Hand-over note after two days with the customer, a specialist maker of concrete-cutting equipment that sells through dealers.

They want a tracked wire saw: a crawler that drives an endless diamond wire through reinforced concrete. Their contractors now anchor a frame to the floor for every cut and reset it as the wire goes slack. The new machine should drive up, cut, keep the wire tight by itself and drive away, with the operator well clear of the wire. They plan 120 a year.

**Cutting**
- 22 kW main drive, wire speed 20 to 30 m/s, beads up to 11.5 mm.
- The two wire strands together pull up to 2.2 kN, and that pull must hold as the cut advances, at feeds down to 2 m/h.
- Wire at rest within 3 s of a stop command, even if one stop channel fails.

**Moving**
- At least 1 km/h, and a 15° loading ramp, with no mains connected.

**Size and handling**
- Through a 900 mm doorway; at most 1,400 mm long and 1,200 mm high.
- Under 600 kg, the limit of the usual site hoists.
- Lifted on one crane hook, hanging within 15° of level.

**Supply**
- 400 V three-phase with neutral, through the five-pin 63 A IEC 60309 connector found on sites.
- One 230 V, 16 A outlet for the water pump.

**Environment and service**
- Outdoors, up to 40 °C, in spray and concrete slurry. Electrics to IP54.
- Dealers do the repairs with ordinary tools and catalogue wear parts. Main bearings should last 2,000 sawing hours.
- The travel energy store must come out on site with the covers left on.

**Money**
- Works cost no more than €19,000. Dealer margin comes on top, and they won't pay for large tooling at this volume.

Processes and suppliers are open.

## Design

**What the wire does to the machine**

At 22 kW and about 25.5 m/s the wire needs 22,000 / 25.5 = 860 N of driving force. With 2.2 kN in both strands, the tight one carries 1.53 kN and the slack one 0.67 kN.

That pull tries to drag the machine forward and tip it onto its nose. At a design mass of 450 kg the tracks need a grip of 2.2 / 4.41 = 0.50. In the worst case the tight strand leaves forward from a pulley 1.06 m up and the slack one at 0.32 m. This gives 1.84 kN m. The centre of mass lies an estimated 564 mm behind the front idlers, so the weight resists with 2.5 kN m. The idlers therefore run at floor level, and so far forward that the tracks end almost level with the flywheel's front.

**Keeping the wire tight**

A wire store with sliding pulleys would hold a fixed length and need its own guides in the slurry. The tracks can do the same job: the machine creeps backward under a torque limit, and its take-up is as long as the floor behind it. This costs a load cell but no extra mechanism, which suits the price.

**Placing motor, flywheel and pulley**

A 500 mm flywheel at 1,000 rpm gives the wire speed directly. A six-pole induction motor of 22 kW comes in frame 200 and weighs about 220 kg. A permanent-magnet motor in frame 160 weighs 125 kg. The 95 kg between them would take the machine past 600 kg.

Putting the flywheel on the motor's shaft would move 125 kg forward by 558 mm. That costs 0.68 kN m, more than the whole tipping reserve of 0.65 kN m. Laying the motor lengthwise gives 500 + 709 + 188 = 1,397 mm for flywheel, motor and control box, before any gap or bevel gear. So the motor lies across the machine, behind the flywheel. Four banded SPB belts on equal 200 mm pulleys join the two.

The guide pulley stands above the flywheel, with 57 mm between the rims. In front of it, the machine would be about 1,475 mm long.

**A spindle that needs no boring after welding**

The belts pull with 210 N m / 0.1 m = 2.1 kN. I take twice that, 4.2 kN, as shaft load. With the wire's 2.2 kN on the other end, the rear 6211 bearing carries about 7.3 kN. At a rating of 43 kN it lasts (43 / 7.3)³ million turns, or 3,400 h.

Line-boring a welded head for two bearings would need a large mill. Instead both bearings sit in one turned S355 cartridge, bored in one chucking. The 10 mm head plate locates it. At the far end a ring slides over the cartridge and is screwed to the cheek plate where it then lies; its 11 mm holes round M8 bolts absorb the weldment's error. The front seal lies behind a grease-packed labyrinth, and both seals run on hardened, ground lands.

The flywheel is a turned aluminium disc. Two laser-cut rings clamp a moulded rubber liner, so a dealer changes the worn groove with twelve screws.

**Travel drives that fit between the tracks**

At full wire pull, with 0.4 kN allowed for rolling, each sprocket needs (2,200 + 400) / 2 × 0.092 m = 120 N m. At creep a worm gearbox passes on little, an estimated 0.28. That leaves 0.28 × 6.4 N m × 80 = 143 N m. The margin is thin and must be tested.

A planetary gearbox would be more efficient, but it puts the motor in line with the sprocket. The servo motor with its brake is 230 mm long, and only 216 mm lie between drive plate and mid-plane. The worm turns the motor lengthwise and costs less.

On a 15° ramp a 515 kg machine needs about 80 N m per side. Top speed is 3,000 / 80 = 37.5 rpm, or 1.3 km/h. A turning worm does not lock, so each motor has a spring-applied brake.

**Undercarriage and frame**

Castings would need patterns that 120 machines a year do not repay. The chassis is mostly laser-cut and bent S235, with sawn 40 mm tube, welded and then painted. Each track beam is a 5 mm channel with the wheels inside it.

While the saw pulls backward, the tight run of the track goes over the top and round the idler. At the drivers' 250 N m limit the idler is pushed with 2 × 250 / 0.092 = 5.4 kN. A 10 mm wall across the beam takes this through the tension screw, at 5.4 kN × 138 mm / 4 / 1,790 mm³ = 104 N/mm². Turning against a kerb loads the idler sideways, so 12 mm S355 braces tie the beam's legs round it.

The wheels are spun dishes welded to turned hubs. The bearing seats are bored after welding.

**Lifting past the motor**

The motor fills the middle, so the eye stands on a yoke bolted over it. The legs are 8 mm S355 and clear the 314 mm motor at both ends of its belt-tension slide. An M16 eye bolt bears 700 kg in line but only 500 kg at 45°, and here 515 kg pull at 12°. The eye is therefore an M20, good for 860 kg at 45°. Its 20 mm hole leaves the 50 by 30 mm beam a section modulus of 30 × 30² / 6 = 4,500 mm³. Even if the beam only rested on the legs, it would bend there with 5.05 kN × 184 × 212 / 396 = 0.50 kN m, or 110 N/mm². It is S355 too, which yields at about three times that. The legs' 90 by 8 mm shelves bend at its front end with 2.7 kN × 40 mm, or 113 N/mm².

The eye is near the middle of the beam, so the legs share the load almost equally. Directly over the centre of mass, one leg would carry about 70 %. The price is a nose-down hang.

**Electrics in slurry**

One gasketed sheet-steel box across the rear holds the switchgear; its left wall is the control panel. With the whole inverter inside, several hundred watts would have to leave through filters. I mount it through the wall instead, with its heat sink in a separate air duct. About 260 W remain, an estimate, and a filter fan carries them off.

Four 12 V, 20 Ah blocks drive the tracks. They lie in a covered tray under the motor. With the plug drawn and one screw out, it slides out to the left.

The remote's stop button, a lost radio link and the panel's button each open a two-channel safety relay. Travel stops at once. The inverter ramps the flywheel's estimated 4 kJ into a resistor, and loses its torque after 2 s.

The motor cable is 22 mm thick and the travel cables are 20 mm. They enter the box through M32 glands, and none of them runs outside the machine's outline.

**Order of building**

1. Weld and paint the chassis; fit wheels, travel drives and spindle cartridge.
2. Lower the motor between its guides, then bolt the yoke over it.
3. Fit both belt pulleys, slide the motor forward, lay on the belt, and push the motor back with the jack screw.
4. Fit flywheel, guide pulley and tracks.
5. Fit and wire the control box, then belt guard and hood. The battery pack and the lifting eye go in last.

**Check against the brief**

The model that follows has neither the load cell nor the wire guard named below; both hold up its release.

- Size: met, at about 1,255 long, 800 wide and 1,067 mm high, which leaves the wire guard 145 mm of length and 133 of height.
- Mass under 600 kg: met on estimate. The pieces add up to about 515 kg, above my 450 kg design mass.
- 22 kW and wire speed: met, 25.5 m/s. The groove takes 11.5 mm beads.
- Wire pull of 2.2 kN: missed, since nothing measures it. The worm's efficiency and the grip on wet floors are also to be tested. At the drivers' limit both tracks could pull 5.4 kN, but 2.2 × 2.5 / 1.84 = 3.0 kN tips the machine. A torque limit that holds 2.2 kN at the worm's 0.28 would, with rolling counted in, reach 3.0 kN at 0.28 × 3.4 / 2.6 = 0.37, which a faster or run-in worm exceeds; sawing therefore needs a load cell for the wire's pull, and a limit of 2.5 kN on its reading, a sixth below tipping. The cell's place has to be worked out: the guide pulley feels only one strand, from a direction that changes with the cut.
- Stop within 3 s: to be tested with a wire fitted and each channel failed in turn. If the inverter's ramp fails, only friction slows the flywheel after 2 s; its run-down has to be worked out, and a brake added if it lasts over 1 s.
- Travel speed: met, 1.3 km/h. Ramp: met on torque, 80 of 143 N m per side; its grip of tan 15° = 0.27 is to be tested on a wet ramp.
- Feed at 2 m/h: to be tested; the motor then turns at 4.6 rpm. Battery endurance over a long cut is also to be tested.
- Hook: angle to be checked with the wire guard on. Without it the machine hangs 10° nose down and 7° sideways, about 12° together; a guard of perhaps 15 kg round the flywheel would add about 1.5°. The M20 eye bolt bears the machine at any angle up to 45°.
- Supply: met, as 45 A for the inverter and 16 A for the outlet make 61 of 63 A on one phase. Pump outlet: met in a cool box; what its C16 breaker and the C63 main breaker carry at 40 °C outside has to be worked out. The charger takes about 1.5 A and has its own breaker on another phase; on a shared breaker, the outlet would give 16 A only while the batteries are not charging. Both breakers are 18 mm wide, so they fit behind the breaker window.
- IP54: missed at the battery tray, whose corner reliefs stand 4.5 mm open; it needs filtered vents and drains, and a gasket under its lid. The rest, and 40 °C: to be tested.
- Bearing life: met on estimate for the spindle, 3,400 h. To be tested for the guide pulley: a tight strand that leaves steeply down, just clear of the flywheel, turns by 137° and loads it with 2 × 1.53 × sin 68.5° = 2.85 kN. Its front 6304 then carries 2.85 × 11.5 / 15 = 2.2 kN at 2,600 rpm, which gives about 2,450 h if the wire runs true, and clearly less if it runs askew; how far askew it may run has to be worked out. A 6204 would carry 2.85 × 12 / 14 = 2.4 kN there and last about 900 h.
- Operator clear of the wire: missed. The radio remote lets the operator stand well away, but the flywheel runs open on the left, and the guide pulley, above the head plate, on all sides. Both need a hinged guard, open only toward the cut, that stops a broken wire. Its sheet, hinge and latch have to be worked out for the blow of a wire at 25.5 m/s, and its opening for every direction in which the wire leaves.
- Ordinary tools and catalogue wear parts: missed in part. Bearings, seals, belt and tracks are catalogue parts; the liner, the guide pulley's tyre and the sprockets are our own spares. I ask the customer whether dealers can stock these three, and have the puller and press that the spindle's bearings need.
- Battery removal with covers on: met, though the pack weighs about 30 kg and needs two people.
- Works cost: not costed; quotes, with the moulds for liner and tyre, have to be set against the €19,000 before release. Worm drives, take-up by the tracks, and the welded frame without casting patterns serve it.

Known weak spots: the hood must come off before the control box's lid can be opened, and the idler's axle gives an estimated 1 mm when turning against a kerb. Both stay open: I ask the customer whether dealers accept the first, and whether the axle springs back has to be worked out.

design.py (build123d, millimetres) builds the pieces and their assembly, and ends with product, the parts list, where each made piece names the folder of its shop programs. Its other words: bodies: what moves as one, the first standing still; joins: how the copies of a body hold; joints: a tree, each at 0 in the pose drawn; stops: copies that meet at the end of a range; couples: gears, screws, belts and cables; rolls: how it runs on the floor; cables: drawn only; order: each copy with the way it comes from, and how far; show: about six seconds of the product at work; along: threaded on before the wire is fixed; yearly: how many are made in a year; spec: the ratings, loads, sizes and flows of such a product; drives: what moves each axis; tolerances: datums, sizes and fits that matter, by piece. Part 1 of 4:

FILE: design.py
"""Tracked electric diamond wire saw, 22 kW. x: head to rear, zero on the hood's front wall; y: grille side to belt side, zero between the tracks; z: up from the floor."""
import math

from build123d import *


# ---- Tracks: rubber track 180 x 72 x 36
GAUGE = 600
TRACK_W, LINKS, CARCASS, LUG_H, CORD = 180, 36, 16, 16, 8
HORN_GAP, HORN_W, HORN_H = 26, 16, 22
LINK_D, LINK_OUT, POCKET = 20, 3, 14  # the steel links lie in the carcass, with a pocket for a sprocket tooth between each two
TOOTH_PLAY, FLANK_ANGLE, TRACK_SEAM = 1, 22, (2, 1)
RUN_Z = CARCASS + LUG_H
ROAD_D, ROAD_X, ROAD_STEP, ROAD_WHEELS = 156, -115, 182, 4
IDLER_D, IDLER_X = 196, -447
SPROCKET_D, SPROCKET_X, SPROCKET_Z, TEETH, SPROCKET_T = 168, 507, 223, 8, 20  # SPROCKET_D: the circle that the track's inner face follows
ROAD_Z, IDLER_Z = RUN_Z + ROAD_D / 2, RUN_Z + IDLER_D / 2
ROAD_XS = [ROAD_X + k * ROAD_STEP for k in range(ROAD_WHEELS)]
DISH_T, DISH_R, DISH_IN, DISH_OUT = 3, 4, 32, 54
DISH_SEAT_Z, DISH_LAND_D, ROAD_CONE_D, IDLER_CONE_D = 18, 64, 104, 124  # inside the flat that the guide horns bear on, each web is coned to take their side load
WHEEL_HUB_D, DISH_SEAT_D, WHEEL_HUB_HALF, AXLE_D, WHEEL_BEARING_Z = 58, 55, 61, 25, 37
B6204, B6304, B6207, B6211 = (20, 47, 14, 28.6), (20, 52, 15, 30.4), (35, 72, 17, 47), (55, 100, 21, 70)  # ISO 15: bore, outside, width, inner ring
WHEEL_SEAL, DRIVE_SEAL, SEAL = (20, 47, 7), (45, 62, 7), (65, 85, 10)  # DIN 3760: wheels, sprockets and spindle
CLIP_GROOVE, CLIP_T = (19, 1.5), 1.2  # DIN 471, 20 mm: the groove's diameter and width
WHEEL_CLIP_Z, AXLE_COLLAR = WHEEL_BEARING_Z + B6204[2], WHEEL_BEARING_Z - 0.6
# Of each bearing, the ring that turns under the load is pressed, and the ring that stands still slides
SHAFT_GRIP, BORE_GRIP, ALU_GRIP, KEY_GRIP = 0.01, 0.015, 0.02, 0.03  # mean interference of ground shaft seats, M7 bores in steel, N7 bores in aluminium and P9 key seats
HUB_GRIP = 0.025  # keyed hubs are pressed on ground n6 seats
AXLE_SEAT_D, BORE_SLIP, BEARING_FLOAT = B6204[0] - 0.01, 0.02, 1  # g5 seats on the fixed axles; mean play of H7 bores; end room of a floating ring

# ---- Track beams and tensioners
BEAM_W, BEAM_T, BEAM_TOP = 148, 5, 197
BEAM_HEM, BEAM_FRONT, BEAM_REAR = 72, -487, 491
WEB_FRONT, WEB_REAR, LEG_TOP = -325, 418, 183
WEB_NOTCH, SPANNER_WINDOW_H = (14, 84), 80
BRACE_T, BRACE_IN, BRACE_TIP, BRACE_THROAT = 12, 57, -463, -314  # two horseshoe plates tie each beam's legs round the idler
AXLE_PLAY = 1  # each axle is so much shorter than its channel or fork is wide; once it is in, slotted shims are slid in to suit
BEAM_IN = BEAM_W / 2 - BEAM_T
BEAM_Y = GAUGE / 2 - BEAM_W / 2
FORK_T, FORK_H, FORK_TIP, FORK_BACK = 6, 60, -25, 112
CROSSHEAD_L, CROSSHEAD_H, CROSSHEAD_T = 104, 50, 16
FORK_IN = BEAM_IN - 0.5 - FORK_T
SLIDE, SLOT_W, TENSION_PITCH = (-15, 35), 16.5, 2  # the idler goes back to fit the track, and forward as it stretches
WALL_X, WALL_T, COLLAR_L, TENSION_L = -236, 10, 42, 76
COVER_T, COVER_GAP, COVER_REAR, COVER_XS, COVER_Z = 3, 6, -165, (-254, -182), 145
COVER_SLOT_AT, COVER_SLOT = (-356, IDLER_Z), (150, 20)
WELD_NUT_H = 6.5  # DIN 929 M8

# ---- Chassis
TUBE, TUBE_WALL, TUBE_VENT, DECK_Z, FOOT_T = 40, 3, 6, 219, 10
CROSS_XS = (-250, 22, 390)
FOOT_W, FOOT_LOW, FOOT_HIGH, DRIVE_PLATE_R = 64, -70, 27, 76
FOOT_Y = BEAM_Y - FOOT_T
PED_T, PED_FRONT, PED_REAR, PED_LEFT = 5, 2, 400, -195
PED_WINDOW, PED_NOTCH_Y, PED_NOTCH_TOP = (170, 200), 54, 338
HEAD_Y, HEAD_T, HEAD_TOP, HEAD_FRONT, HEAD_REAR = 23, 10, 850, -525, -6
CHEEK_Y, CHEEK_T, CHEEK_TOP = 192, 8, 430
CHEEK_ARM = [(-20, CHEEK_TOP), (-100, 600, 30), (-330, 665, 60), (-440, 630, 60), (-475, 400, 30)]
CHEEK_WINDOWS = [[(40, 260), (335, 260), (335, 385), (40, 385)], [(-255, 265), (-45, 265), (-45, 380), (-125, 530), (-230, 530), (-270, 440), (-385, 390)]]
LOBE, LOBE_R, LOBE_HOLES_R, LOBE_HOLES = (-529, 394), 100, 75, 5
LOBE_FIRST, LOBE_STEP, LOBE_LAST = 138, 33, (-497, 296)
HEAD_FOOT, HEAD_BEVEL, HEAD_HOLE, HOOK_SLOT = -277, (48, 52), (-382, 827), [(-45, 810, 21), (-46, 779, 12)]
STRIP_T, STRIP_Y, STRIP_X, STRIP_FOOT = 4, -100, -50, 431
STRIP_KNEE, STRIP_RUN, STRIP_LIP = 758, 148, 32
RATING_PLATE, RATING_RUN, WIRE_NOTCH = (180, 95, 1), 67, (22, 28)  # the notch in the strip's tip clears the wire on its way over the guide pulley
POST_W, POST_T, POST_FOOT, POST_TOP, POST_YS = 50, 8, 400, 804, (-170, 165)
EYE_X, EYE_Y = 192, -48
EYE_RING_R, EYE_WIRE_R, EYE_RISE = 28, 8, 35  # DIN 580 M20
LIFT_W, LIFT_H, LIFT_INSET = 50, 30, 44
YOKE_T, YOKE_W, YOKE_R, YOKE_SHELF = 8, 90, 18, 90  # the flat legs of the lifting yoke clear the motor at both ends of its slide
YOKE_FOOT, YOKE_FOOT_T, YOKE_PAD_T, YOKE_BOLT_YS, YOKE_HOLE = (35, 156), 12, 20, (-62, 62), 14.5

# ---- Travel drives: z is measured outward from the drive plate's outer face
GEAR_HALF, WORM_RISE, GEAR_RATIO, GEAR_SHAFT_D = 56, 75, 80, 28  # NMRV075
GEAR_PCD, GEAR_HOLES, GEAR_THREAD, GEAR_SPIGOT_D, GEAR_SPIGOT_H = 115, 8, 14, 95, 3.5  # NMRV075 side face
ADAPTER_T, ADAPTER_RECESS = 22, 4
SERVO_W, SERVO_FACE, SERVO_TAIL, BRAKE_TAIL, SERVO_SOCKET = 100, -110, -300, -340, (-150, 66)  # along and beside the worm
GEAR_TILT = 7.5  # the motors dip forward, under the battery pack
GEAR_Y = FOOT_Y - ADAPTER_T - GEAR_HALF
QUILL_Z, QUILL_HALF = GEAR_Y - BEAM_Y, 60  # the worm wheel's hollow shaft
PILOT_D, PILOT_Z, HOUSING_FLANGE_T, HOUSING_END = 90, -FOOT_T - 2.5, 10, 49  # the pilot ends 1.5 short of the adapter's floor, so the screws always clamp the plate
DRIVE_BEARING_ZS = (-12, 22)  # both float in the housing: the gearbox alone locates the shaft
SPROCKET_HUB_Z = DRIVE_BEARING_ZS[1] + B6207[2]
HOUSING_LIP_Z = SPROCKET_HUB_Z + BEARING_FLOAT
SPROCKET_SEAT = BEAM_W / 2 - SPROCKET_T / 2
SPROCKET_PCD, SPROCKET_PILOT_D, SPROCKET_BORE, SPROCKET_HUB_END = 66, 48, 30, 88
WORM_KEY, DRIVE_KEY, DRIVE_KEY_Z = (8, 7, 70, 4), (8, 7, 40, 4), 63.5  # DIN 6885 A: width, height, length, depth in the shaft

# ---- Flywheel and spindle: their z is the machine's y
FLY_X, FLY_Z, FLY_D, FLY_CLOCK = -344, 560, 500, 7
WIRE_Y, LINER_W, RING_T = -22, 26, 5
DISC_D, LEDGE_D, DISH_D, BOSS_D = 450, 370, 348, 158
RIM_FRONT, RIM_BACK = WIRE_Y - LINER_W / 2, WIRE_Y + LINER_W / 2
BOSS_Y, WEB_Y, DISC_BACK = -33, -27, -13
HUB_PCD, HUB_ANGLES, HUB_PILOT_D, CAP_D, CAP_T = 106, (0, 60, 90, 120, 180, 240, 270, 300), 64, 78, 10
RIM_PCD, RIM_SCREWS = 414, 12
HUB_FRONT = BOSS_Y - 0.5
SHAFT_D, PULLEY_BORE = 48, 42
MAIN_KEY, HUB_KEY_Y, PULLEY_KEY, PULLEY_KEY_Y = (14, 9, 50, 5.5), -1, (12, 8, 70, 5), 274  # DIN 6885 A
CARTRIDGE_D, CARTRIDGE_PCD, FLANGE_D = 125, 112, 170
FLANGE_PCD, LID_T, SPIGOT = 148, 14, 6
LABYRINTH, LABYRINTH_GAP = 5, 0.5  # the front seal lies so deep in its flange, behind a collar of the hub; the gap is packed with grease
SUPPORT_D, SUPPORT_T, SUPPORT_PCD, SUPPORT_HOLE, CHEEK_HOLE = 184, 10, 156, 11, 129
BORE_CLIP_GROOVE, BORE_CLIP_T = (103.5, 3.15), 3  # DIN 472, 100 mm
CHEEK_FACE = CHEEK_Y + CHEEK_T
CARTRIDGE_END = CHEEK_FACE + SUPPORT_T
FRONT_BEARING_Y, REAR_BEARING_Y = HEAD_Y + SPIGOT, CARTRIDGE_END - SPIGOT - B6211[2]
SLEEVE_Y, PULLEY_Y, PULLEY_W = CARTRIDGE_END - SPIGOT, 234, 82  # ISO 4183 SPB
PULLEY_D, GROOVES, GROOVE_STEP = 200, 4, 19  # ISO 4183 SPB
SHAFT_END, END_WASHER_T, PULLEY_THREAD = SLEEVE_Y + 110, 6, 36  # both shafts end as an IEC 160 motor's does: 42 x 110, key 12, centre hole M16

# ---- Guide pulley
GUIDE_X, GUIDE_Z, GUIDE_D, GUIDE_FACE_D = -325, 967, 200, 160
TYRE_ID, TYRE_W, GUIDE_LID_T = 140, 38, 5
GUIDE_PCD, GUIDE_CLOCK = 110, 67
TYRE_FRONT, TYRE_BACK = WIRE_Y - TYRE_W / 2, WIRE_Y + TYRE_W / 2
ARM_W, ARM_T, ARM_L, ARM_ANGLE, ARM_BOLTS = 40, 12, 282, 46, (195, 255)
ARM_HOLE = 12.5  # close holes: the arm's bolts bear in shear

# ---- Main motor: IEC 60072 frame 160 L
MOTOR_X, MOTOR_Z, MOTOR_H = 214, 637, 160
MOTOR_D, MOTOR_FACE, MOTOR_TAIL = 314, SLEEVE_Y - 4, -395
FEET_A, FEET_B, FEET_C, FOOT_H, FOOT_L, FEET_W = 254, 254, 108, 20, 50, 300
FEET_YS, PED_TOP = (SLEEVE_Y - FEET_C - FEET_B, SLEEVE_Y - FEET_C), MOTOR_Z - MOTOR_H
MOTOR_SLIDE = (-43, 27)  # the centres close by 40 to fit the 1750 belt (ISO 155), and open by 29, which takes up 3 % of its length, to keep it tight
MOTOR_XS = [MOTOR_X + end for end in MOTOR_SLIDE]
WAY, WAY_STEP, WAY_PLAY, NUT_BAR = (96, 10), 268, 0.5, (30, 290, 15)  # a guide beside each foot keeps the motor square while the jack screw pushes it
JACK_T, JACK_RISE = 12, 13
JACK_X = MOTOR_XS[0] - FEET_W / 2 - JACK_T
MOTOR_COVER, MOTOR_GLAND = (110, 100, 181), (85, 50, 161)  # it is ordered with a flat lead-out cover in place of the terminal box; the gland's mouth, from the motor's axis

# ---- Hood and belt guard
SKIN, HOOD_L, HOOD_TOP, HOOD_LEFT = 2, 610, 830, -411
HOOD_RIGHT, HOOD_WAIST, HOOD_STEP = 383, 224, 380
LIFT_TOP = HOOD_TOP - SKIN
HOOD_BEVEL, HOOD_HEM, HOOD_SKIRT = 40, 435, 398
RECESS_FRONT, RECESS_REAR, RECESS_TOP, RECESS_WALL, RECESS_WALL_ZS = 409, 566, 812, 62, (545, 800)
GRILLE_R, GRILLE_RING_R, GRILLE_SLOT, GRILLE_STEP, GRILLE_ARCS = 143, 158, 19, 38, 14
VENT, VENT_YS, VENT_Z, VENT_STEP, VENT_ROWS = (90, 11), (45, 170, 295), 440, 43, 8
HOOD_FRONT_SCREWS, HOOD_SIDE_SCREWS, HOOD_HOLE = [(60, 452), (150, 452)], [(440, 416), (564, 416)], 7
SERVICE_W, SERVICE_SILL, SERVICE_TOP, JACK_SLOT = 180, 429, 818, 28
SPANNER_GAP = (20, 355, 545)  # under the belt guard the hood's hem is cut away for a spanner on the motor's bolts: from, to and top
GUARD_TOP, GUARD_HEM, GUARD_Y = 752, 392, 340
GUARD_BEVEL, GUARD_NOSE, GUARD_CHIN = 35, -522, -480
GUARD_POSTS = [(-445, 425), (-120, 570), (345, 412)]

# ---- Control box: places on its back and lid are (y, z), on its ends (x, z), on its floor (x, y)
BACK_X, PANEL_Y, BOX_END, BOX_FLOOR = PED_REAR + POST_T, -342, 346, 437
BOX_TOP, BOX_REAR, BOX_LIP = 824, 596, 26
WELL_Y, WELL_FLOOR, BAFFLE_X = 18, 400, 385  # the floor steps down under the inverter; the end wall runs forward to keep the hood's warm air from the fan
BOX_FACE, END_X = BACK_X + SKIN, (BACK_X + BOX_REAR) / 2
FOAM_T, FOAM_SQUEEZED, GASKET_T, LID_STOP_D, LID_STOP_L = 6, 4, 5, 10, 3.5
LID_X, LID_R, GASKET_INSET, GASKET_HOLE = BOX_REAR + LID_STOP_L, 5, 1, LID_STOP_D - 0.4
METER, KEY_SWITCH, CONTROL_SWITCH, STOP = (434, 733), (513, 737), (434, 667), (513, 667)
CHARGE_PORT, SOCKET, INLET = (434, 594), (512, 590), (480, 497)
CONTROL_SWITCH_HOLES, SOCKET_HOLES, INLET_HOLES = (40, 40), (38, 50), (80, 80)
POST_BOLT_ZS, PILLAR_ZS, YOKE_TIE_Z = (498, 786), (440, 790), 764
BOX_BOLTS, PILLARS = [(POST_YS[0], z) for z in POST_BOLT_ZS] + [(EYE_Y, YOKE_TIE_Z)], [(POST_YS[1], z) for z in PILLAR_ZS]
CHASSIS_EARTH, HOOD_EARTH, BOX_EARTH, LID_EARTH, FLOOR_EARTHS = (-150, 388), (370, 455), (-235, 530), (-245, 640), [(470, -322), (435, -310)]
LID_PITCH = 200  # at most
RAIL_L, RAIL, RAIL_H = 280, (-142, 705), 7.5  # EN 60715
RAIL_STUDS = [(RAIL[0] + end * (RAIL_L / 2 - 10), RAIL[1]) for end in (-1, 1)]
DRIVERS, DRIVER_SIZE, DRIVER_HOLES = [(-86, 560), (-40, 560)], (42, 150, 110), (0, 168)
CHARGER, CHARGER_SIZE, CHARGER_HOLES = (-137, 555), (46, 148, 90), (0, 166)
# The inverter is mounted through the wall: its heat sink stands outside the box, in a duct that takes air from under the machine and lets it out under the hood
INVERTER, INVERTER_SIZE, INVERTER_FLANGE, INVERTER_HOLES, HEAT_SINK = (134, 622), (175, 300, 187), (208, 312), (192, 260), (165, 280, 80)
DUCT_W, DUCT_X, DUCT_RIM = 220, BACK_X + 1 + HEAT_SINK[2], 10
DUCT_YS = [INVERTER[0] + side * DUCT_W / 2 for side in (-1, 1)]
RESISTOR, RESISTOR_SIZE, RESISTOR_HOLES = (261, 555), (30, 138, 60), (0, 156)
EARTH_BAR, EARTH_BAR_SIZE, EARTH_BAR_HOLES = (-235, 485), (72, 12, 14), (90, 0)
BOARD, BOARD_SIZE, BOARD_T, STANDOFF_D, STANDOFF_L = (-218, 595), (100, 76), 1.6, 4.2, 10
BOARD_HOLES = [(u, v) for u in (-45, 45) for v in (-33, 33)]
BOARD_PLUGS = {"J1": (27, 29), "J2": (0, 29), "J3": (-24, 29), "J4": (20, -29), "J5": (-24, -29)}
# The fan in the end wall blows outside air through the box, which leaves by a filter in the floor; both louvres open from outside for their mats
OUTLET, OUTLET_SIZE, FAN, FAN_SIZE = (END_X, -190), (170, 145, 22), (END_X, 728), (170, 145, 60)  # flange, cut-out and depth
# The main switch, and the breakers and fuses behind their hinged window, stand in the end wall, which an opening in the hood leaves free
WINDOW, WINDOW_CUT, WINDOW_HOLES, ANTENNA = (END_X, 488), (148, 84), (156, 94), (568, 614)
MAIN_SWITCH, MAIN_SWITCH_SIZE, MAIN_SWITCH_HOLES, SWITCH_PLATE, SWITCH_SHAFT = (END_X, 596), (70, 74, 66), (48, 48), 64, 6
BRACKET_W, BRACKET_H, BRACKET_Y, SHORT_RAIL_L, SHORT_RAIL_HOLES = 168, 50, BOX_END - 60.5, 144, (110, 0)
GLANDS = {25: (30, 11, 24), 32: (36, 22, 28)}  # by thread: across flats, bore as tightened, height; M25 takes cables of 9 to 17, M32 of 18 to 25
BATTERY_GLANDS, TRAVEL_GLANDS, MOTOR_CABLE_HOLE, CASE_T = [(532, -12), (572, -12)], [(440, -72), (500, -52)], (208, 434), 4

# ---- Battery pack: four blocks lie in a covered tray, their poles in a channel between the two rows. It slides out to the left, between track and hood
CELL, POLE, CAP_H = (181, 77, 167), (70, 22, 6), 14  # 12 V 20 Ah block
TRAY_T, CHANNEL, TRAY_SKIRT, TRAY_POST_D, CELL_SPACER, CELL_PAD = 1.5, 44, 20, 12, (120, 46, 10), (30, 144)
TRAY_L, TRAY_W, TRAY_H = 2 * (CELL[0] + TRAY_T) + FOAM_SQUEEZED, 2 * (CELL[2] + TRAY_T) + CHANNEL, TRAY_T + CELL[1] + FOAM_SQUEEZED
TRAY_FRONT, TRAY_RAIL, TRAY_PLAY = 12, (30, 380, 5), 1
TRAY_X, TRAY_Y, TRAY_Z = TRAY_FRONT + TRAY_L / 2, PED_LEFT + TRAY_W / 2, PED_NOTCH_TOP + TRAY_RAIL[2]
CELL_XS = [TRAY_T - TRAY_L / 2 + CELL[0] * k for k in (0.5, 1.5)]  # from the tray's middle
TRAY_POSTS = [(x + 20, 0) for x in CELL_XS]
PLUG_RISE, PLUG_D, PLUG_NOSE, PLUG_L, PLUG_DROP, PLUG_HOLE = 34, 44, (36, 9), 52, 30, 52
HANDLE_XS, HANDLE_H, HANDLE_OUT, TRAY_LUG, PACK_SCREW = (60, 428), 36, 52, (30, 28, 10), (414, 362)

# ---- Remote control
REMOTE_L, REMOTE_W, REMOTE_T, REMOTE_EDGE = 195, 80, 35, 6
REMOTE_YAW, REMOTE_TILT, REMOTE_OFF = 23, 26, 7
REMOTE_TOGGLES, REMOTE_KNOBS = [(x, y) for x in (-18, 0, 18) for y in (78, 103)], [(-17, 28), (17, 28)]

END_THREAD, BORE_PLAY = 26, 0.1  # depth of the M12 hole in a shaft's end; play of a housing in its plate
TAP_DRILL = {4: 3.3, 5: 4.2, 6: 5, 8: 6.8, 10: 8.5, 12: 10.2, 16: 14}
CLEAR = {4: 4.5, 5: 5.5, 6: 6.6, 8: 9, 10: 11, 12: 13.5, 16: 17.5}
HEX = {4: (7, 2.8, 3.2), 5: (8, 3.5, 4.7), 6: (10, 4, 5.2), 8: (13, 5.3, 6.8), 10: (16, 6.4, 8.4), 12: (18, 7.5, 10.8), 16: (24, 10, 14.8)}  # across flats, head, nut
WASHER, SMALL_WASHER = (13, 24, 2.5), (8.4, 16, 1.6)  # ISO 7089 M12 and M8
KEY_AF = {3: 2.5, 4: 3, 5: 4, 6: 5, 8: 6, 10: 8, 12: 10}
CUT = Mode.SUBTRACT


# ---- Features that several pieces share
def polar(r, angle, centre=(0, 0)):
    return centre[0] + r * math.cos(math.radians(angle)), centre[1] + r * math.sin(math.radians(angle))


def bolt_circle(d, count, first=0, centre=(0, 0)):
    return [polar(d / 2, first + 360 * k / count, centre) for k in range(count)]


def corners(centre, spacing):
    return sorted({(centre[0] + i * spacing[0] / 2, centre[1] + j * spacing[1] / 2) for i in (-1, 1) for j in (-1, 1)})


def disc(d, z0, z1, mode=Mode.ADD, at=((0, 0),)):
    with Locations(*[(x, y, (z0 + z1) / 2) for x, y in at]):
        Cylinder(d / 2, abs(z1 - z0), mode=mode)


def rod_x(d, x0, x1, mode=Mode.ADD, at=((0, 0),)):
    with Locations(*[((x0 + x1) / 2, y, z) for y, z in at]):
        Cylinder(d / 2, abs(x1 - x0), rotation=(0, 90, 0), mode=mode)


def rod_y(d, y0, y1, mode=Mode.ADD, at=((0, 0),)):
    with Locations(*[(x, (y0 + y1) / 2, z) for x, z in at]):
        Cylinder(d / 2, abs(y1 - y0), rotation=(90, 0, 0), mode=mode)


def block(x0, x1, y0, y1, z0, z1, mode=Mode.ADD):
    with Locations(((x0 + x1) / 2, (y0 + y1) / 2, (z0 + z1) / 2)):
        Box(abs(x1 - x0), abs(y1 - y0), abs(z1 - z0), mode=mode)


def cone(d0, z0, d1, z1, mode=Mode.ADD, at=((0, 0),)):
    (z0, d0), (z1, d1) = sorted([(z0, d0), (z1, d1)])
    with Locations(*[(x, y, (z0 + z1) / 2) for x, y in at]):
        Cone(d0 / 2, d1 / 2, z1 - z0, mode=mode)


def holes(d, at):
    with Locations(*at):
        Circle(d / 2, mode=CUT)


def blind_thread(m, face, depth, at=((0, 0),)):
    """A tapped hole from the face at that z; its drill goes half a diameter deeper."""
    way = math.copysign(1, depth)
    floor = face + depth + way * m / 2
    disc(m, face, face + depth, CUT, at)
    disc(TAP_DRILL[m], face, floor, CUT, at)
    cone(TAP_DRILL[m], floor, 0, floor + way * 0.3 * TAP_DRILL[m], CUT, at)


def lead_in(part, size, *rims):
    """Chamfers the circles (diameter, z) about the piece's axis."""
    on = lambda e, d, z: abs(2 * e.radius - d) < 1e-3 and (e.arc_center - Vector(0, 0, z)).length < 1e-3
    chamfer([e for e in part.edges().filter_by(GeomType.CIRCLE) if any(on(e, d, z) for d, z in rims)], size)


def key_seat(key, shaft_d, z):
    width, _, length, depth = key
    with BuildSketch(Plane.YZ.offset(shaft_d / 2 - depth)) as seat:
        with Locations((0, z)):
            SlotOverall(length, width - KEY_GRIP, rotation=90)
    extrude(seat.sketch, depth + 1, mode=CUT)


def keyway_top(key, bore):
    return bore / 2 + key[1] - key[3] + 0.3


def keyway(key, bore, z0, z1):
    block(0, keyway_top(key, bore), -key[0] / 2, key[0] / 2, z0, z1, CUT)


def clip_groove(z):
    d, width = CLIP_GROOVE
    revolved((d / 2, z - width / 2), (d, z - width / 2), (d, z + width / 2), (d / 2, z + width / 2), mode=CUT)


def outline(*points):
    """A polygon through (x, y) or (x, y, corner radius)."""
    turning = sum(a[0] * b[1] - b[0] * a[1] for a, b in zip(points, points[1:] + points[:1]))
    with BuildSketch() as shape:
        Polygon(*[p[:2] for p in (points if turning > 0 else points[::-1])], align=None)
        for x, y, radius in [p for p in points if len(p) > 2 and p[2]]:
            fillet(shape.vertices().sort_by_distance((x, y, 0))[0], radius)
    return shape.sketch


def sheet_faces(path, t, radius):
    """The corners of both faces of a bent sheet: one follows the path, and the metal lies to its right."""
    points = [Vector(*p) for p in path]
    ways = [(b - a).normalized() for a, b in zip(points, points[1:])]
    near, far = [], []
    for point, before, after in zip(points, ways[:1] + ways, ways + ways[-1:]):
        middle, turn = before + after, before.cross(after).Z
        other = point + Vector(middle.Y, -middle.X) * (t / (1 + before.dot(after)))
        radii = (0, 0) if abs(turn) < 1e-6 else (radius, radius + t) if turn > 0 else (radius + t, radius)
        near.append((point.X, point.Y, radii[0]))
        far.append((other.X, other.Y, radii[1]))
    return near, far


def folded(path, t, radius):
    near, far = sheet_faces(path, t, radius)
    return outline(*near, *far[::-1])


def across(section, y0, y1, mode=Mode.ADD):
    """Extrudes a section, drawn in x and z, from y0 to y1."""
    extrude(Plane.XZ.offset(-y0) * section, y1 - y0, dir=(0, 1, 0), mode=mode)


def revolved(*points, mode=Mode.ADD):
    revolve(Plane.XZ * outline(*points), Axis.Z, mode=mode)


def tangents(wheels):
    """For circles (x, z, radius), listed clockwise: the angle at which a band round them leaves each one."""
    return [math.degrees(math.atan2(b[1] - a[1], b[0] - a[0]) + math.acos((a[2] - b[2]) / math.dist(a[:2], b[:2]))) for a, b in zip(wheels, wheels[1:] + wheels[:1])]


def band_path(wheels, out=0):
    leave, edges = tangents(wheels), []
    for k, (x, z, r) in enumerate(wheels):
        wrap, (nx, nz, nr) = (leave[k - 1] - leave[k]) % 360, wheels[(k + 1) % len(wheels)]
        edges.append(Edge.make_three_point_arc(*[polar(r + out, leave[k] + wrap * f, (x, z)) for f in (1, 0.5, 0)]))
        edges.append(Edge.make_line(polar(r + out, leave[k], (x, z)), polar(nr + out, leave[k], (nx, nz))))
    return edges


def band(wheels, inner, outer):
    return Face(Wire(band_path(wheels, outer))) - Face(Wire(band_path(wheels, inner)))


# ---- Undercarriage
TRACK_WHEELS = [(SPROCKET_X, SPROCKET_Z, SPROCKET_D / 2), (ROAD_XS[-1], ROAD_Z, ROAD_D / 2), (IDLER_X, IDLER_Z, IDLER_D / 2)]
SPROCKET_CLOCK = tangents(TRACK_WHEELS)[-1]


def track_stations(shift):
    """A place on the track's inner face at each link: x along the track, z outward."""
    path = band_path(TRACK_WHEELS, CORD)
    pitch, places = sum(e.length for e in path) / LINKS, []
    for link in range(LINKS):
        run, k = (link + shift) * pitch, 0
        while run > path[k].length:
            run, k = run - path[k].length, k + 1
        at, way = path[k].position_at(run / path[k].length), path[k].tangent_at(run / path[k].length)
        normal = Vector(-way.Y, 0, way.X)
        places.append(Plane(Vector(at.X, 0, at.Y) - normal * CORD, (way.X, 0, way.Y), normal).location)
    return places


def make_track():
    def lug(side):
        foot = [(-10, 88), (22, 88), (22, 50), (2, 28), (2, 8), (-26, 8), (-26, 48), (-10, 60)]
        crown = [(-4, 86), (16, 86), (16, 52), (-4, 30), (-4, 12), (-20, 12), (-20, 45), (-4, 57)]
        with BuildPart() as tread:
            loft([Plane.XY.offset(z) * outline(*[(u, side * v) for u, v in shape]) for shape, z in ((foot, CARCASS - 4), (crown, CARCASS + LUG_H))], ruled=True)
        return tread.part

    with BuildPart(mode=Mode.PRIVATE) as link:
        for side in (-1, 1):
            across(outline((-17, 5), (17, 5), (7, -HORN_H), (-7, -HORN_H)), side * HORN_GAP / 2, side * (HORN_GAP / 2 + HORN_W))
        rod_y(LINK_D, -HORN_GAP / 2 - 1, HORN_GAP / 2 + 1, at=[(0, LINK_OUT)])
        block(-LINK_D / 2, LINK_D / 2, -HORN_GAP / 2 - 1, HORN_GAP / 2 + 1, LINK_OUT, POCKET + 0.5)
    features = [at * shape for shape, shift in ((link.part, 0), (lug(-1), 0.1), (lug(1), 0.6)) for at in track_stations(shift)]
    with BuildPart() as track:
        across(band(TRACK_WHEELS, 0, CARCASS), -TRACK_W / 2, TRACK_W / 2)
        across(band(TRACK_WHEELS, -1, POCKET), -HORN_GAP / 2, HORN_GAP / 2, CUT)
        across(band(TRACK_WHEELS, CARCASS, CARCASS + TRACK_SEAM[1]), -TRACK_SEAM[0] / 2, TRACK_SEAM[0] / 2)
        add(features)
    return track.part


def make_track_beam():
    half = BEAM_W / 2
    with BuildPart() as beam:
        channel = folded([(-half, BEAM_HEM), (-half, BEAM_TOP), (half, BEAM_TOP), (half, BEAM_HEM)], BEAM_T, BEAM_T)
        extrude(Plane.YZ.offset(BEAM_FRONT) * channel, BEAM_REAR - BEAM_FRONT, dir=(1, 0, 0))
        with BuildSketch(mode=Mode.PRIVATE) as flank:
            add(outline((BEAM_FRONT, BEAM_HEM, 24), (BEAM_REAR, BEAM_HEM, 22), (BEAM_REAR, 128, 20), (WEB_REAR + 14, LEG_TOP), (WEB_REAR, LEG_TOP), (WEB_REAR, BEAM_TOP + 1),
                        (WEB_FRONT, BEAM_TOP + 1), (WEB_FRONT, LEG_TOP), (BEAM_FRONT, LEG_TOP, 10)))
            holes(CLEAR[12], [(x, ROAD_Z) for x in ROAD_XS])
            holes(CLEAR[8], [(x, COVER_Z) for x in COVER_XS])
            with Locations((IDLER_X + sum(SLIDE) / 2, IDLER_Z)):
                SlotOverall(SLIDE[1] - SLIDE[0] + SLOT_W, SLOT_W, mode=CUT)
            for x, width in ((WALL_X - COLLAR_L, 28), (WALL_X + WALL_T + 12, 20)):  # spanner windows for the tension screw and its lock nut
                with Locations((x, IDLER_Z)):
                    RectangleRounded(width, SPANNER_WINDOW_H, 6, mode=CUT)
        across(flank.sketch, -half - 1, half + 1, Mode.INTERSECT)
        with BuildSketch(Plane.XY.offset(BEAM_TOP)):  # room for the sprocket's teeth
            with Locations((WEB_REAR, 0)):
                RectangleRounded(2 * WEB_NOTCH[0], WEB_NOTCH[1], 8)
        extrude(amount=-BEAM_T, mode=CUT)
    return beam.part


def make_tension_wall():
    top, low = BEAM_TOP - BEAM_T - IDLER_Z, BEAM_HEM - IDLER_Z
    with BuildPart() as wall:
        with BuildSketch():
            add(outline((-BEAM_IN, low), (BEAM_IN, low), (BEAM_IN, top - 8), (BEAM_IN - 8, top), (8 - BEAM_IN, top), (-BEAM_IN, top - 8)))
            Circle(12.5 / 2, mode=CUT)
        extrude(amount=WALL_T)
    return wall.part


def make_idler_brace():
    with BuildPart() as brace:
        with BuildSketch():
            add(outline((BRACE_TIP, BEAM_IN), (WALL_X, BEAM_IN), (WALL_X, -BEAM_IN), (BRACE_TIP, -BEAM_IN), (BRACE_TIP, -BRACE_IN, 6),
                        (BRACE_THROAT, -BRACE_IN, 10), (BRACE_THROAT, BRACE_IN, 10), (BRACE_TIP, BRACE_IN, 6)))
            with Locations((WALL_X - 32, 0)):  # slurry drains through it
                RectangleRounded(40, 84, 12, mode=CUT)
        extrude(amount=BRACE_T)
    return brace.part


def make_beam_foot():
    with BuildPart() as foot:
        with BuildSketch():
            with Locations((0, (FOOT_LOW + FOOT_HIGH) / 2)):
                RectangleRounded(FOOT_W, FOOT_HIGH - FOOT_LOW, 6)
        extrude(amount=FOOT_T)
    return foot.part


GEAR_BOLTS, PLATE_BOLTS = bolt_circle(GEAR_PCD, GEAR_HOLES), bolt_circle(GEAR_PCD, GEAR_HOLES, GEAR_TILT)
GEAR_SCREWS = [(x, z) for x, z in PLATE_BOLTS if max(x, z) > -GEAR_PCD / 4]  # the hole beside the last road wheel stays empty


def make_drive_plate():
    front, r = CROSS_XS[2] - 36 - SPROCKET_X, DRIVE_PLATE_R
    with BuildPart() as plate:
        with BuildSketch():
            with BuildLine():
                ThreePointArc((0, -r), (r, 0), polar(r, 110))
                Polyline(polar(r, 110), (front, 14), (front, -r), (0, -r))
            make_face()
            Circle((PILOT_D + BORE_PLAY) / 2, mode=CUT)
            holes(CLEAR[8], PLATE_BOLTS)
        extrude(amount=FOOT_T)
    return plate.part


def box_tube(length):
    with BuildPart() as tube:
        with BuildSketch():
            RectangleRounded(TUBE, TUBE, 2 * TUBE_WALL)
            RectangleRounded(TUBE - 2 * TUBE_WALL, TUBE - 2 * TUBE_WALL, TUBE_WALL, mode=CUT)
        extrude(amount=length)
        rod_y(TUBE_VENT, -TUBE, 0, CUT, [(0, length / 2)])  # vent and drain
    return tube.part


def make_cross_tube():
    return box_tube(2 * FOOT_Y)


def make_frame_rail():
    return box_tube(CROSS_XS[1] - CROSS_XS[0] - TUBE)


def make_wheel_hub():
    with BuildPart() as hub:
        disc(DISH_SEAT_D, -WHEEL_HUB_HALF, WHEEL_HUB_HALF)
        disc(WHEEL_HUB_D, -DISH_SEAT_Z, DISH_SEAT_Z)
        disc(42, -WHEEL_HUB_HALF, WHEEL_HUB_HALF, CUT)
        for end in (-1, 1):
            disc(B6204[1] - BORE_GRIP, end * WHEEL_BEARING_Z, end * WHEEL_HUB_HALF, CUT)
        lead_in(hub, 0.5, *[(d, end * WHEEL_HUB_HALF) for d in (DISH_SEAT_D, B6204[1] - BORE_GRIP) for end in (-1, 1)])
    return hub.part


DISH_HOLE_D = DISH_SEAT_D + 0.4


def dish_path(d, cone_d):
    """Tread, flat, cone and the land that lies on the hub's collar."""
    flat = DISH_IN - DISH_SEAT_Z
    return [(d / 2, DISH_OUT - DISH_SEAT_Z), (d / 2, flat), (cone_d / 2, flat), (DISH_LAND_D / 2, 0), (DISH_HOLE_D / 2, 0)]


def dish(d, cone_d):
    with BuildPart() as cup:
        revolve(Plane.XZ * folded(dish_path(d, cone_d), DISH_T, DISH_R), Axis.Z)
    return cup.part


def make_road_dish():
    return dish(ROAD_D, ROAD_CONE_D)


def make_idler_dish():
    return dish(IDLER_D, IDLER_CONE_D)


def wheel_axle(half, thread):
    """The wheel floats on it by 0.3 each way, between two circlips; the seals run on the ground seats."""
    with BuildPart() as axle:
        disc(AXLE_SEAT_D, -half, half)
        disc(AXLE_D, -AXLE_COLLAR, AXLE_COLLAR)
        lead_in(axle, 1, (AXLE_SEAT_D, -half), (AXLE_SEAT_D, half))
        for end in (-1, 1):
            clip_groove(end * (WHEEL_CLIP_Z + CLIP_GROOVE[1] / 2))
            blind_thread(thread, end * half, -end * 2 * thread)
    return axle.part


def make_road_axle():
    return wheel_axle(BEAM_IN - AXLE_PLAY / 2, 12)


def make_idler_axle():
    return wheel_axle(FORK_IN - AXLE_PLAY / 2, 10)


def make_axle_shim():
    with BuildPart() as shim:
        with BuildSketch():
            add(outline((-10, -12, 2), (26, -12, 2), (26, 12, 2), (-10, 12, 2)))
            SlotCenterPoint((-10, 0), (0, 0), WASHER[0], mode=CUT)
        extrude(amount=AXLE_PLAY / 2)
    return shim.part


def spacer(bore, d, length):
    with BuildPart() as ring:
        disc(d, 0, length)
        disc(bore, 0, length, CUT)
    return ring.part


def make_cover_spacer():
    return spacer(CLEAR[8], 19, COVER_GAP)


def make_idler_fork():
    out = FORK_IN + FORK_T
    with BuildPart() as fork:
        extrude(folded([(FORK_TIP, out), (FORK_BACK, out), (FORK_BACK, -out), (FORK_TIP, -out)], FORK_T, FORK_T + 3), FORK_H / 2, both=True)
        across(outline((FORK_TIP, -FORK_H / 2, 20), (FORK_BACK + 1, -FORK_H / 2), (FORK_BACK + 1, FORK_H / 2), (FORK_TIP, FORK_H / 2, 20)), -out - 1, out + 1, Mode.INTERSECT)
        rod_y(CLEAR[10], -out, out, CUT)
        rod_x(18, FORK_BACK - FORK_T, FORK_BACK, CUT)
    return fork.part


def make_fork_crosshead():
    with BuildPart() as bar:
        block(-CROSSHEAD_L / 2, CROSSHEAD_L / 2, -CROSSHEAD_H / 2, CROSSHEAD_H / 2, 0, CROSSHEAD_T)
        disc(16, 0, CROSSHEAD_T, CUT)
    return bar.part


TAIL_L, COLLAR_AF = 30, 22


def make_tension_screw():
    with BuildPart() as screw:
        with BuildSketch():
            RegularPolygon(COLLAR_AF / 2, 6, major_radius=False)
        extrude(amount=COLLAR_L)
        disc(16, 0, COLLAR_L + TENSION_L)
        disc(12, -TAIL_L, 0)
        lead_in(screw, 1.5, (16, COLLAR_L + TENSION_L), (12, -TAIL_L))
    return screw.part


def make_idler_cover():
    with BuildPart() as cover:
        with BuildSketch():
            add(outline((BEAM_FRONT, BEAM_HEM + 2, 24), (COVER_REAR, BEAM_HEM + 2, 8), (COVER_REAR, LEG_TOP + 3, 8), (BEAM_FRONT, LEG_TOP + 3, 10)))
            holes(CLEAR[8], [(x, COVER_Z) for x in COVER_XS])
            with Locations(COVER_SLOT_AT):
                RectangleRounded(*COVER_SLOT, 3, mode=CUT)
        extrude(amount=COVER_T)
    return cover.part


SPROCKET_BOLTS = bolt_circle(SPROCKET_PCD, 6, 30)
SPROCKET_FLANGE_D, SPROCKET_FLANGE_Z, SPROCKET_NECK_D = 84, SPROCKET_SEAT - 12, DRIVE_SEAL[0]


def make_sprocket():
    """Each link lies on the round root of a gap, and the teeth reach into the track's pockets."""
    seat, tip = LINK_D / 2 + TOOTH_PLAY, SPROCKET_D / 2 + POCKET - TOOTH_PLAY
    apex = (SPROCKET_D / 2 + LINK_OUT + TOOTH_PLAY - seat / math.sin(math.radians(FLANK_ANGLE)), 0)
    with BuildPart() as sprocket:
        with BuildSketch() as plate:
            Circle(tip)
            with PolarLocations(0, TEETH):
                add(outline((*apex, seat), polar(60, -FLANK_ANGLE, apex), polar(60, FLANK_ANGLE, apex)), mode=CUT)
            fillet([v for v in plate.vertices() if math.hypot(v.X, v.Y) > tip - 0.01], 6)
            Circle((SPROCKET_PILOT_D + 0.4) / 2, mode=CUT)
            holes(CLEAR[8], SPROCKET_BOLTS)
        extrude(amount=SPROCKET_T)
    return sprocket.part


def make_sprocket_hub():  # its neck is hardened and ground for the seal
    with BuildPart() as hub:
        disc(SPROCKET_NECK_D, SPROCKET_HUB_Z, SPROCKET_SEAT)
        disc(SPROCKET_FLANGE_D, SPROCKET_FLANGE_Z, SPROCKET_SEAT)
        disc(SPROCKET_PILOT_D, SPROCKET_SEAT, SPROCKET_HUB_END)
        disc(SPROCKET_BORE, SPROCKET_HUB_Z, SPROCKET_HUB_END, CUT)
        lead_in(hub, 0.5, (SPROCKET_PILOT_D, SPROCKET_HUB_END), (SPROCKET_BORE, SPROCKET_HUB_END), (SPROCKET_BORE, SPROCKET_HUB_Z))
        lead_in(hub, 1, (SPROCKET_NECK_D, SPROCKET_HUB_Z))
        keyway(DRIVE_KEY, SPROCKET_BORE, SPROCKET_HUB_Z, SPROCKET_HUB_END)
        disc(8, SPROCKET_FLANGE_Z, SPROCKET_SEAT, CUT, SPROCKET_BOLTS)
    return hub.part


def make_sprocket_shaft():
    inner, outer, seat, hub_seat = QUILL_Z - QUILL_HALF + 2, SPROCKET_HUB_END - 2, B6207[0] + SHAFT_GRIP, SPROCKET_BORE + HUB_GRIP
    with BuildPart() as shaft:
        disc(GEAR_SHAFT_D - 0.04, inner, 0)
        disc(32, QUILL_Z + QUILL_HALF, 0)
        disc(seat, DRIVE_BEARING_ZS[0], SPROCKET_HUB_Z - 0.5)
        disc(43, DRIVE_BEARING_ZS[0] + B6207[2], DRIVE_BEARING_ZS[1])
        disc(hub_seat, 0, outer)
        lead_in(shaft, 0.8, (GEAR_SHAFT_D - 0.04, inner), (hub_seat, outer), (seat, DRIVE_BEARING_ZS[0]), (seat, SPROCKET_HUB_Z - 0.5))
        key_seat(WORM_KEY, GEAR_SHAFT_D, QUILL_Z)
        key_seat(DRIVE_KEY, SPROCKET_BORE, DRIVE_KEY_Z)
        blind_thread(12, outer, -END_THREAD)
        blind_thread(12, inner, END_THREAD)
    return shaft.part


def make_shaft_end_washer():
    return spacer(CLEAR[12], 42, END_WASHER_T)


def make_sprocket_housing():
    bore = B6207[1] + BORE_SLIP
    with BuildPart() as housing:
        disc(PILOT_D - 0.05, PILOT_Z, 0)
        disc(86, 0, HOUSING_END)
        disc(134, 0, HOUSING_FLANGE_T)
        disc(bore, PILOT_Z, HOUSING_LIP_Z, CUT)
        disc(DRIVE_SEAL[1], 0, HOUSING_END, CUT)
        lead_in(housing, 0.5, (PILOT_D - 0.05, PILOT_Z), (bore, PILOT_Z), (86, HOUSING_END), (DRIVE_SEAL[1], HOUSING_END))
        disc(CLEAR[8], 0, HOUSING_FLANGE_T, CUT, GEAR_BOLTS)
    return housing.part


def make_gearbox_adapter():
    with BuildPart() as ring:
        disc(134, 0, ADAPTER_T)
        disc(62, 0, ADAPTER_T, CUT)
        disc(GEAR_SPIGOT_D + 0.05, 0, ADAPTER_RECESS, CUT)
        disc(PILOT_D, ADAPTER_T - ADAPTER_RECESS, ADAPTER_T, CUT)
        lead_in(ring, 0.5, (GEAR_SPIGOT_D + 0.05, 0), (PILOT_D, ADAPTER_T))
        disc(CLEAR[8], 0, ADAPTER_T, CUT, GEAR_BOLTS)
    return ring.part


def make_worm_gearbox():
    with BuildPart() as case:
        across(outline((-86, -86, 30), (86, -86, 30), (86, WORM_RISE), (-86, WORM_RISE)), -46, 46)
        for y in (-54, 44):
            across(outline((-86, -86, 8), (86, -86, 8), (86, 119, 8), (-86, 119, 8)), y, y + 10)
        for z in (-40, -15, 10):
            block(-86, 86, -46, 46, z, z + 8)
        rod_x(84, -100, 90, at=[(0, WORM_RISE)])
        block(SERVO_FACE, -98, -SERVO_W / 2, SERVO_W / 2, WORM_RISE - SERVO_W / 2, WORM_RISE + SERVO_W / 2)
        rod_y(140, -GEAR_HALF, GEAR_HALF)
        rod_y(GEAR_SPIGOT_D, -GEAR_HALF - GEAR_SPIGOT_H, GEAR_HALF + GEAR_SPIGOT_H)
        rod_y(124, -18, 18, CUT)
        rod_y(45.2, -QUILL_HALF, QUILL_HALF, CUT)
        rod_x(34, -60, 60, CUT, [(0, WORM_RISE)])
        rod_x(20.2, SERVO_FACE, 80, CUT, [(0, WORM_RISE)])
        for side in (-1, 1):
            rod_y(62, side * QUILL_HALF, side * 57, CUT)
            rod_y(8, side * GEAR_HALF, side * (GEAR_HALF - GEAR_THREAD), CUT, GEAR_BOLTS)
    return case.part


def make_worm_wheel():
    with BuildPart() as wheel:
        disc(45, -QUILL_HALF, QUILL_HALF)
        disc(119, -14, 14)
        disc(GEAR_SHAFT_D, -QUILL_HALF, QUILL_HALF, CUT)
        keyway(WORM_KEY, GEAR_SHAFT_D, -QUILL_HALF, QUILL_HALF)
    return wheel.part


def make_worm():
    with BuildPart() as worm:
        rod_x(20, SERVO_FACE, 78)
        rod_x(30, -40, 40)
    return worm.part


def servo_case(x0, x1):
    extrude(Plane.YZ.offset(x0) * outline(*[(i * SERVO_W / 2, j * SERVO_W / 2, 16) for i, j in ((-1, -1), (1, -1), (1, 1), (-1, 1))]), x1 - x0, dir=(1, 0, 0))


def make_travel_motor():
    x, z = SERVO_SOCKET
    with BuildPart() as motor:
        servo_case(SERVO_TAIL, SERVO_FACE)
        block(x - 40, x - 16, -12, 12, 0, z)
        rod_x(26, x - 42, x, at=[(0, z)])
        rod_x(54, SERVO_TAIL + 20, SERVO_FACE - 15, CUT)
        rod_x(14.2, SERVO_TAIL, SERVO_FACE, CUT)
    return motor.part


def make_travel_brake():  # the brake and the encoder under one cap
    with BuildPart() as brake:
        servo_case(BRAKE_TAIL, SERVO_TAIL)
        chamfer(brake.edges().group_by(Axis.X)[0], 4)
        rod_x(14.2, BRAKE_TAIL + 8, SERVO_TAIL, CUT)
    return brake.part


def make_travel_rotor():
    with BuildPart() as rotor:
        rod_x(14, BRAKE_TAIL + 10, SERVO_FACE)
        rod_x(53, SERVO_TAIL + 25, SERVO_FACE - 20)
    return rotor.part


# ---- Chassis and head
MOTOR_BOLTS = [(MOTOR_X + i * FEET_A / 2, y) for i in (-1, 1) for y in FEET_YS]
SLIDE_X, FEET_Y = sum(MOTOR_XS) / 2, sum(FEET_YS) / 2

def make_pedestal():
    with BuildPart() as pedestal:
        across(folded([(PED_FRONT, DECK_Z), (PED_FRONT, PED_TOP), (PED_REAR, PED_TOP), (PED_REAR, DECK_Z)], PED_T, PED_T), PED_LEFT, CHEEK_Y)
        with BuildSketch(Plane.XY.offset(PED_TOP)):
            with Locations(*corners((SLIDE_X, FEET_Y), (FEET_A, FEET_B))):
                SlotOverall(MOTOR_XS[1] - MOTOR_XS[0] + 12, CLEAR[12])
            with Locations((SLIDE_X, FEET_Y)):
                RectangleRounded(*PED_WINDOW, 20)
        extrude(amount=-PED_T, mode=CUT)
        for side in (-1, 1):  # room for the travel motors
            block(PED_REAR - PED_T, PED_REAR, side * PED_NOTCH_Y, side * FOOT_Y, DECK_Z, PED_NOTCH_TOP, CUT)
        rod_x(PLUG_HOLE, PED_REAR - PED_T, PED_REAR, CUT, [(TRAY_Y, TRAY_Z + PLUG_RISE)])
        rod_x(5, PED_FRONT, PED_FRONT + PED_T, CUT, HOOD_FRONT_SCREWS)
    return pedestal.part


FLANGE_BOLTS = bolt_circle(FLANGE_PCD, 6, 30)
ARM_POINTS = [polar(-r, ARM_ANGLE, (GUIDE_X, GUIDE_Z)) for r in ARM_BOLTS]


def make_head_plate():
    with BuildPart() as plate:
        with BuildSketch():
            add(outline((HEAD_FOOT, DECK_Z), (PED_FRONT, DECK_Z), (PED_FRONT, CHEEK_TOP), (HEAD_REAR, CHEEK_TOP), (HEAD_REAR, HEAD_TOP, 36), (HEAD_FRONT + HEAD_BEVEL[0], HEAD_TOP, 20),
                        (HEAD_FRONT, HEAD_TOP - HEAD_BEVEL[1], 20), (HEAD_FRONT, LOBE[1]), polar(LOBE_R, 254, LOBE)))
            with Locations(LOBE):
                Circle(LOBE_R)
            holes(12, [polar(LOBE_HOLES_R, LOBE_FIRST + LOBE_STEP * k, LOBE) for k in range(LOBE_HOLES)] + [LOBE_LAST])
            holes(16, [HEAD_HOLE])
            add(Face(Wire(band_path(HOOK_SLOT))), mode=CUT)
            holes(ARM_HOLE, ARM_POINTS)
            holes(CARTRIDGE_D + BORE_PLAY, [(FLY_X, FLY_Z)])
            holes(8, bolt_circle(FLANGE_PCD, 6, 30, (FLY_X, FLY_Z)))
        extrude(amount=HEAD_T)
    return plate.part


def make_cheek_plate():
    with BuildPart() as plate:
        with BuildSketch():
            add(outline((HEAD_FOOT, DECK_Z), (PED_REAR, DECK_Z), (PED_REAR, CHEEK_TOP), *CHEEK_ARM))
            holes(CHEEK_HOLE, [(FLY_X, FLY_Z)])
            holes(8, bolt_circle(SUPPORT_PCD, 6, 30, (FLY_X, FLY_Z)))
            holes(9, GUARD_POSTS)  # for plug welds
            for window in CHEEK_WINDOWS:
                add(outline(*[(*corner, 20) for corner in window]), mode=CUT)
        extrude(amount=CHEEK_T)
    return plate.part


STRIP_PATH = [(STRIP_X - STRIP_RUN, STRIP_KNEE + STRIP_RUN), (STRIP_X, STRIP_KNEE), (STRIP_X, STRIP_FOOT)]


def make_guard_strip():
    with BuildPart() as strip:
        across(folded(STRIP_PATH, STRIP_T, 5), STRIP_Y + STRIP_T, HEAD_Y - STRIP_T)
        with BuildSketch(Plane((STRIP_PATH[0][0], WIRE_Y, STRIP_PATH[0][1]), (1, 0, -1), (1, 0, 1))):
            RectangleRounded(2 * WIRE_NOTCH[0], WIRE_NOTCH[1], 10)
        extrude(amount=-STRIP_T, mode=CUT)
    return strip.part


def make_guard_lip():
    tip, knee, foot = STRIP_PATH
    inner_knee = (knee[0] - STRIP_LIP, knee[1] - STRIP_LIP * math.tan(math.radians(22.5)), 10)
    with BuildPart() as lip:
        extrude(outline(tip, (*knee, 5 + STRIP_T), foot, (foot[0] - STRIP_LIP, foot[1], 4), inner_knee, (*polar(STRIP_LIP, 225, tip), 18)), STRIP_T)
    return lip.part


def make_rating_plate():
    with BuildPart() as plate:
        with BuildSketch():
            RectangleRounded(*RATING_PLATE[:2], 4)
        extrude(amount=RATING_PLATE[2])
    return plate.part


def box_post(zs):
    with BuildPart() as post:
        block(0, POST_T, -POST_W / 2, POST_W / 2, 0, POST_TOP - POST_FOOT)
        for z in zs:
            rod_x(8, 0, POST_T, CUT, [(0, z - POST_FOOT)])
    return post.part


def make_rear_post():
    return box_post(POST_BOLT_ZS)


def make_duct_post():
    return box_post(())


# The lifting yoke is bolted over the motor once that has been lowered onto the pedestal
YOKE_XS, YOKE_Z = (2 * SLIDE_X - BACK_X, BACK_X), PED_TOP + YOKE_PAD_T + YOKE_FOOT_T
LIFT_XS = (YOKE_XS[0] + LIFT_INSET, YOKE_XS[1] - LIFT_INSET)


def make_lifting_beam():
    with BuildPart() as beam:
        block(*LIFT_XS, -LIFT_W / 2, LIFT_W / 2, -LIFT_H, 0)
        disc(20, -LIFT_H, 0, CUT, [(EYE_X, 0)])
    return beam.part


def make_lifting_leg():  # its x runs from the outer face toward the motor; the control box is screwed to the rear one
    top = LIFT_TOP - LIFT_H
    with BuildPart() as leg:
        across(folded([(0, YOKE_Z - YOKE_FOOT_T), (0, top), (YOKE_SHELF, top)], YOKE_T, YOKE_R), -YOKE_W / 2, YOKE_W / 2)
        rod_x(8, 0, YOKE_T, CUT, [(0, YOKE_TIE_Z)])
    return leg.part


def drilled_bar(width, length, t, hole, ys):
    with BuildPart() as bar:
        block(-width / 2, width / 2, -length / 2, length / 2, 0, t)
        disc(hole, 0, t, CUT, [(0, y) for y in ys])
    return bar.part


def make_lifting_foot():
    return drilled_bar(*YOKE_FOOT, YOKE_FOOT_T, YOKE_HOLE, YOKE_BOLT_YS)


def make_lifting_pad():
    return drilled_bar(*YOKE_FOOT, YOKE_PAD_T, 12, YOKE_BOLT_YS)


def make_nut_bar():  # it takes two of the motor's bolts, and slides with them under the pedestal's top
    return drilled_bar(*NUT_BAR, 12, (-FEET_B / 2, FEET_B / 2))


def make_motor_guide():
    with BuildPart() as guide:
        block(-WAY[0] / 2, WAY[0] / 2, -WAY[1] / 2, WAY[1] / 2, 0, WAY[1])
    return guide.part


def make_jack_lug():
    with BuildPart() as lug:
        with BuildSketch():
            add(outline((-25, -JACK_RISE), (25, -JACK_RISE), (25, 16, 10), (-25, 16, 10)))
            Circle(12 / 2, mode=CUT)
        extrude(amount=JACK_T)
    return lug.part


GUARD_POST_D, GUARD_POST_L, GUARD_POST_THREAD = 20, GUARD_Y - SKIN - CHEEK_FACE, 16
HOOD_POST_D, HOOD_POST_L, HOOD_POST_THREAD = 16, HOOD_RIGHT - SKIN - BOX_END, 10
PILLAR_D, PILLAR_L, TRAY_POST_L = 20, DUCT_X - SKIN - BACK_X, TRAY_H - TRAY_T


def tapped_post(d, length, m, depth):
    with BuildPart() as post:
        disc(d, 0, length)
        blind_thread(m, length, -depth)
    return post.part


def make_guard_post():
    return tapped_post(GUARD_POST_D, GUARD_POST_L, 8, GUARD_POST_THREAD)


def make_hood_post():
    return tapped_post(HOOD_POST_D, HOOD_POST_L, 5, HOOD_POST_THREAD)


def make_duct_pillar():
    return tapped_post(PILLAR_D, PILLAR_L, 8, GUARD_POST_THREAD)


# ---- Battery pack
def pan(length, width, height):
    """Four walls bent up from one blank. The corners are welded above their reliefs, which drain the tray and vent its lid."""
    t = TRAY_T
    with BuildPart(mode=Mode.PRIVATE) as walls:
        for turn, half, reach in ((0, length / 2, width / 2), (90, width / 2, length / 2)):
            plane = Plane.XZ.rotated((0, 0, turn))
            extrude(plane * folded([(half, height), (half, 0), (-half, 0), (-half, height)], t, t), reach - 3 * t, both=True)
            for x in (-half, half - t):
                extrude(plane * outline((x, 3 * t), (x + t, 3 * t), (x + t, height), (x, height)), reach - t - 0.2, both=True)
    return walls.part


def make_battery_tray():
    with BuildPart() as tray:
        add(pan(TRAY_L, TRAY_W, TRAY_H))
        rod_x(32.5, 0, TRAY_L / 2, CUT, [(0, PLUG_RISE)])
    return tray.part


def make_tray_lid():
    with BuildPart() as lid:
        add(pan(TRAY_L + 4 * TRAY_T, TRAY_W + 4 * TRAY_T, TRAY_SKIRT))
        disc(6, 0, TRAY_T, CUT, TRAY_POSTS)
    return lid.part


def make_tray_post():
    return tapped_post(TRAY_POST_D, TRAY_POST_L, 5, HOOD_POST_THREAD)


def make_tray_handle():  # its rear end is screwed to the pedestal's lug
    low = PACK_SCREW[1] - TRAY_LUG[0] / 2
    with BuildPart() as handle:
        section = folded([(-HANDLE_OUT, low + HANDLE_H), (0, low + HANDLE_H), (0, low)], SKIN, SKIN)
        extrude(Plane.YZ.offset(HANDLE_XS[0]) * section, HANDLE_XS[1] - HANDLE_XS[0], dir=(1, 0, 0))
        fillet(handle.edges().filter_by(Axis.Z).group_by(Axis.Y)[0], 12)
        with BuildSketch(Plane.XY.offset(low + HANDLE_H)):
            with Locations(*corners((TRAY_X, -HANDLE_OUT / 2), (130, 0))):
                SlotOverall(105, 26)
        extrude(amount=-SKIN, mode=CUT)
        rod_y(10, -SKIN, 0, CUT, [PACK_SCREW])
    return handle.part


def make_tray_rail():  # two carry the pack, and two keep it down
    width, length, t = TRAY_RAIL
    with BuildPart() as rail:
        block(-width / 2, width / 2, -length / 2, length / 2, 0, t)
    return rail.part


def make_tray_lug():
    return drilled_bar(*TRAY_LUG, 8, (0,))
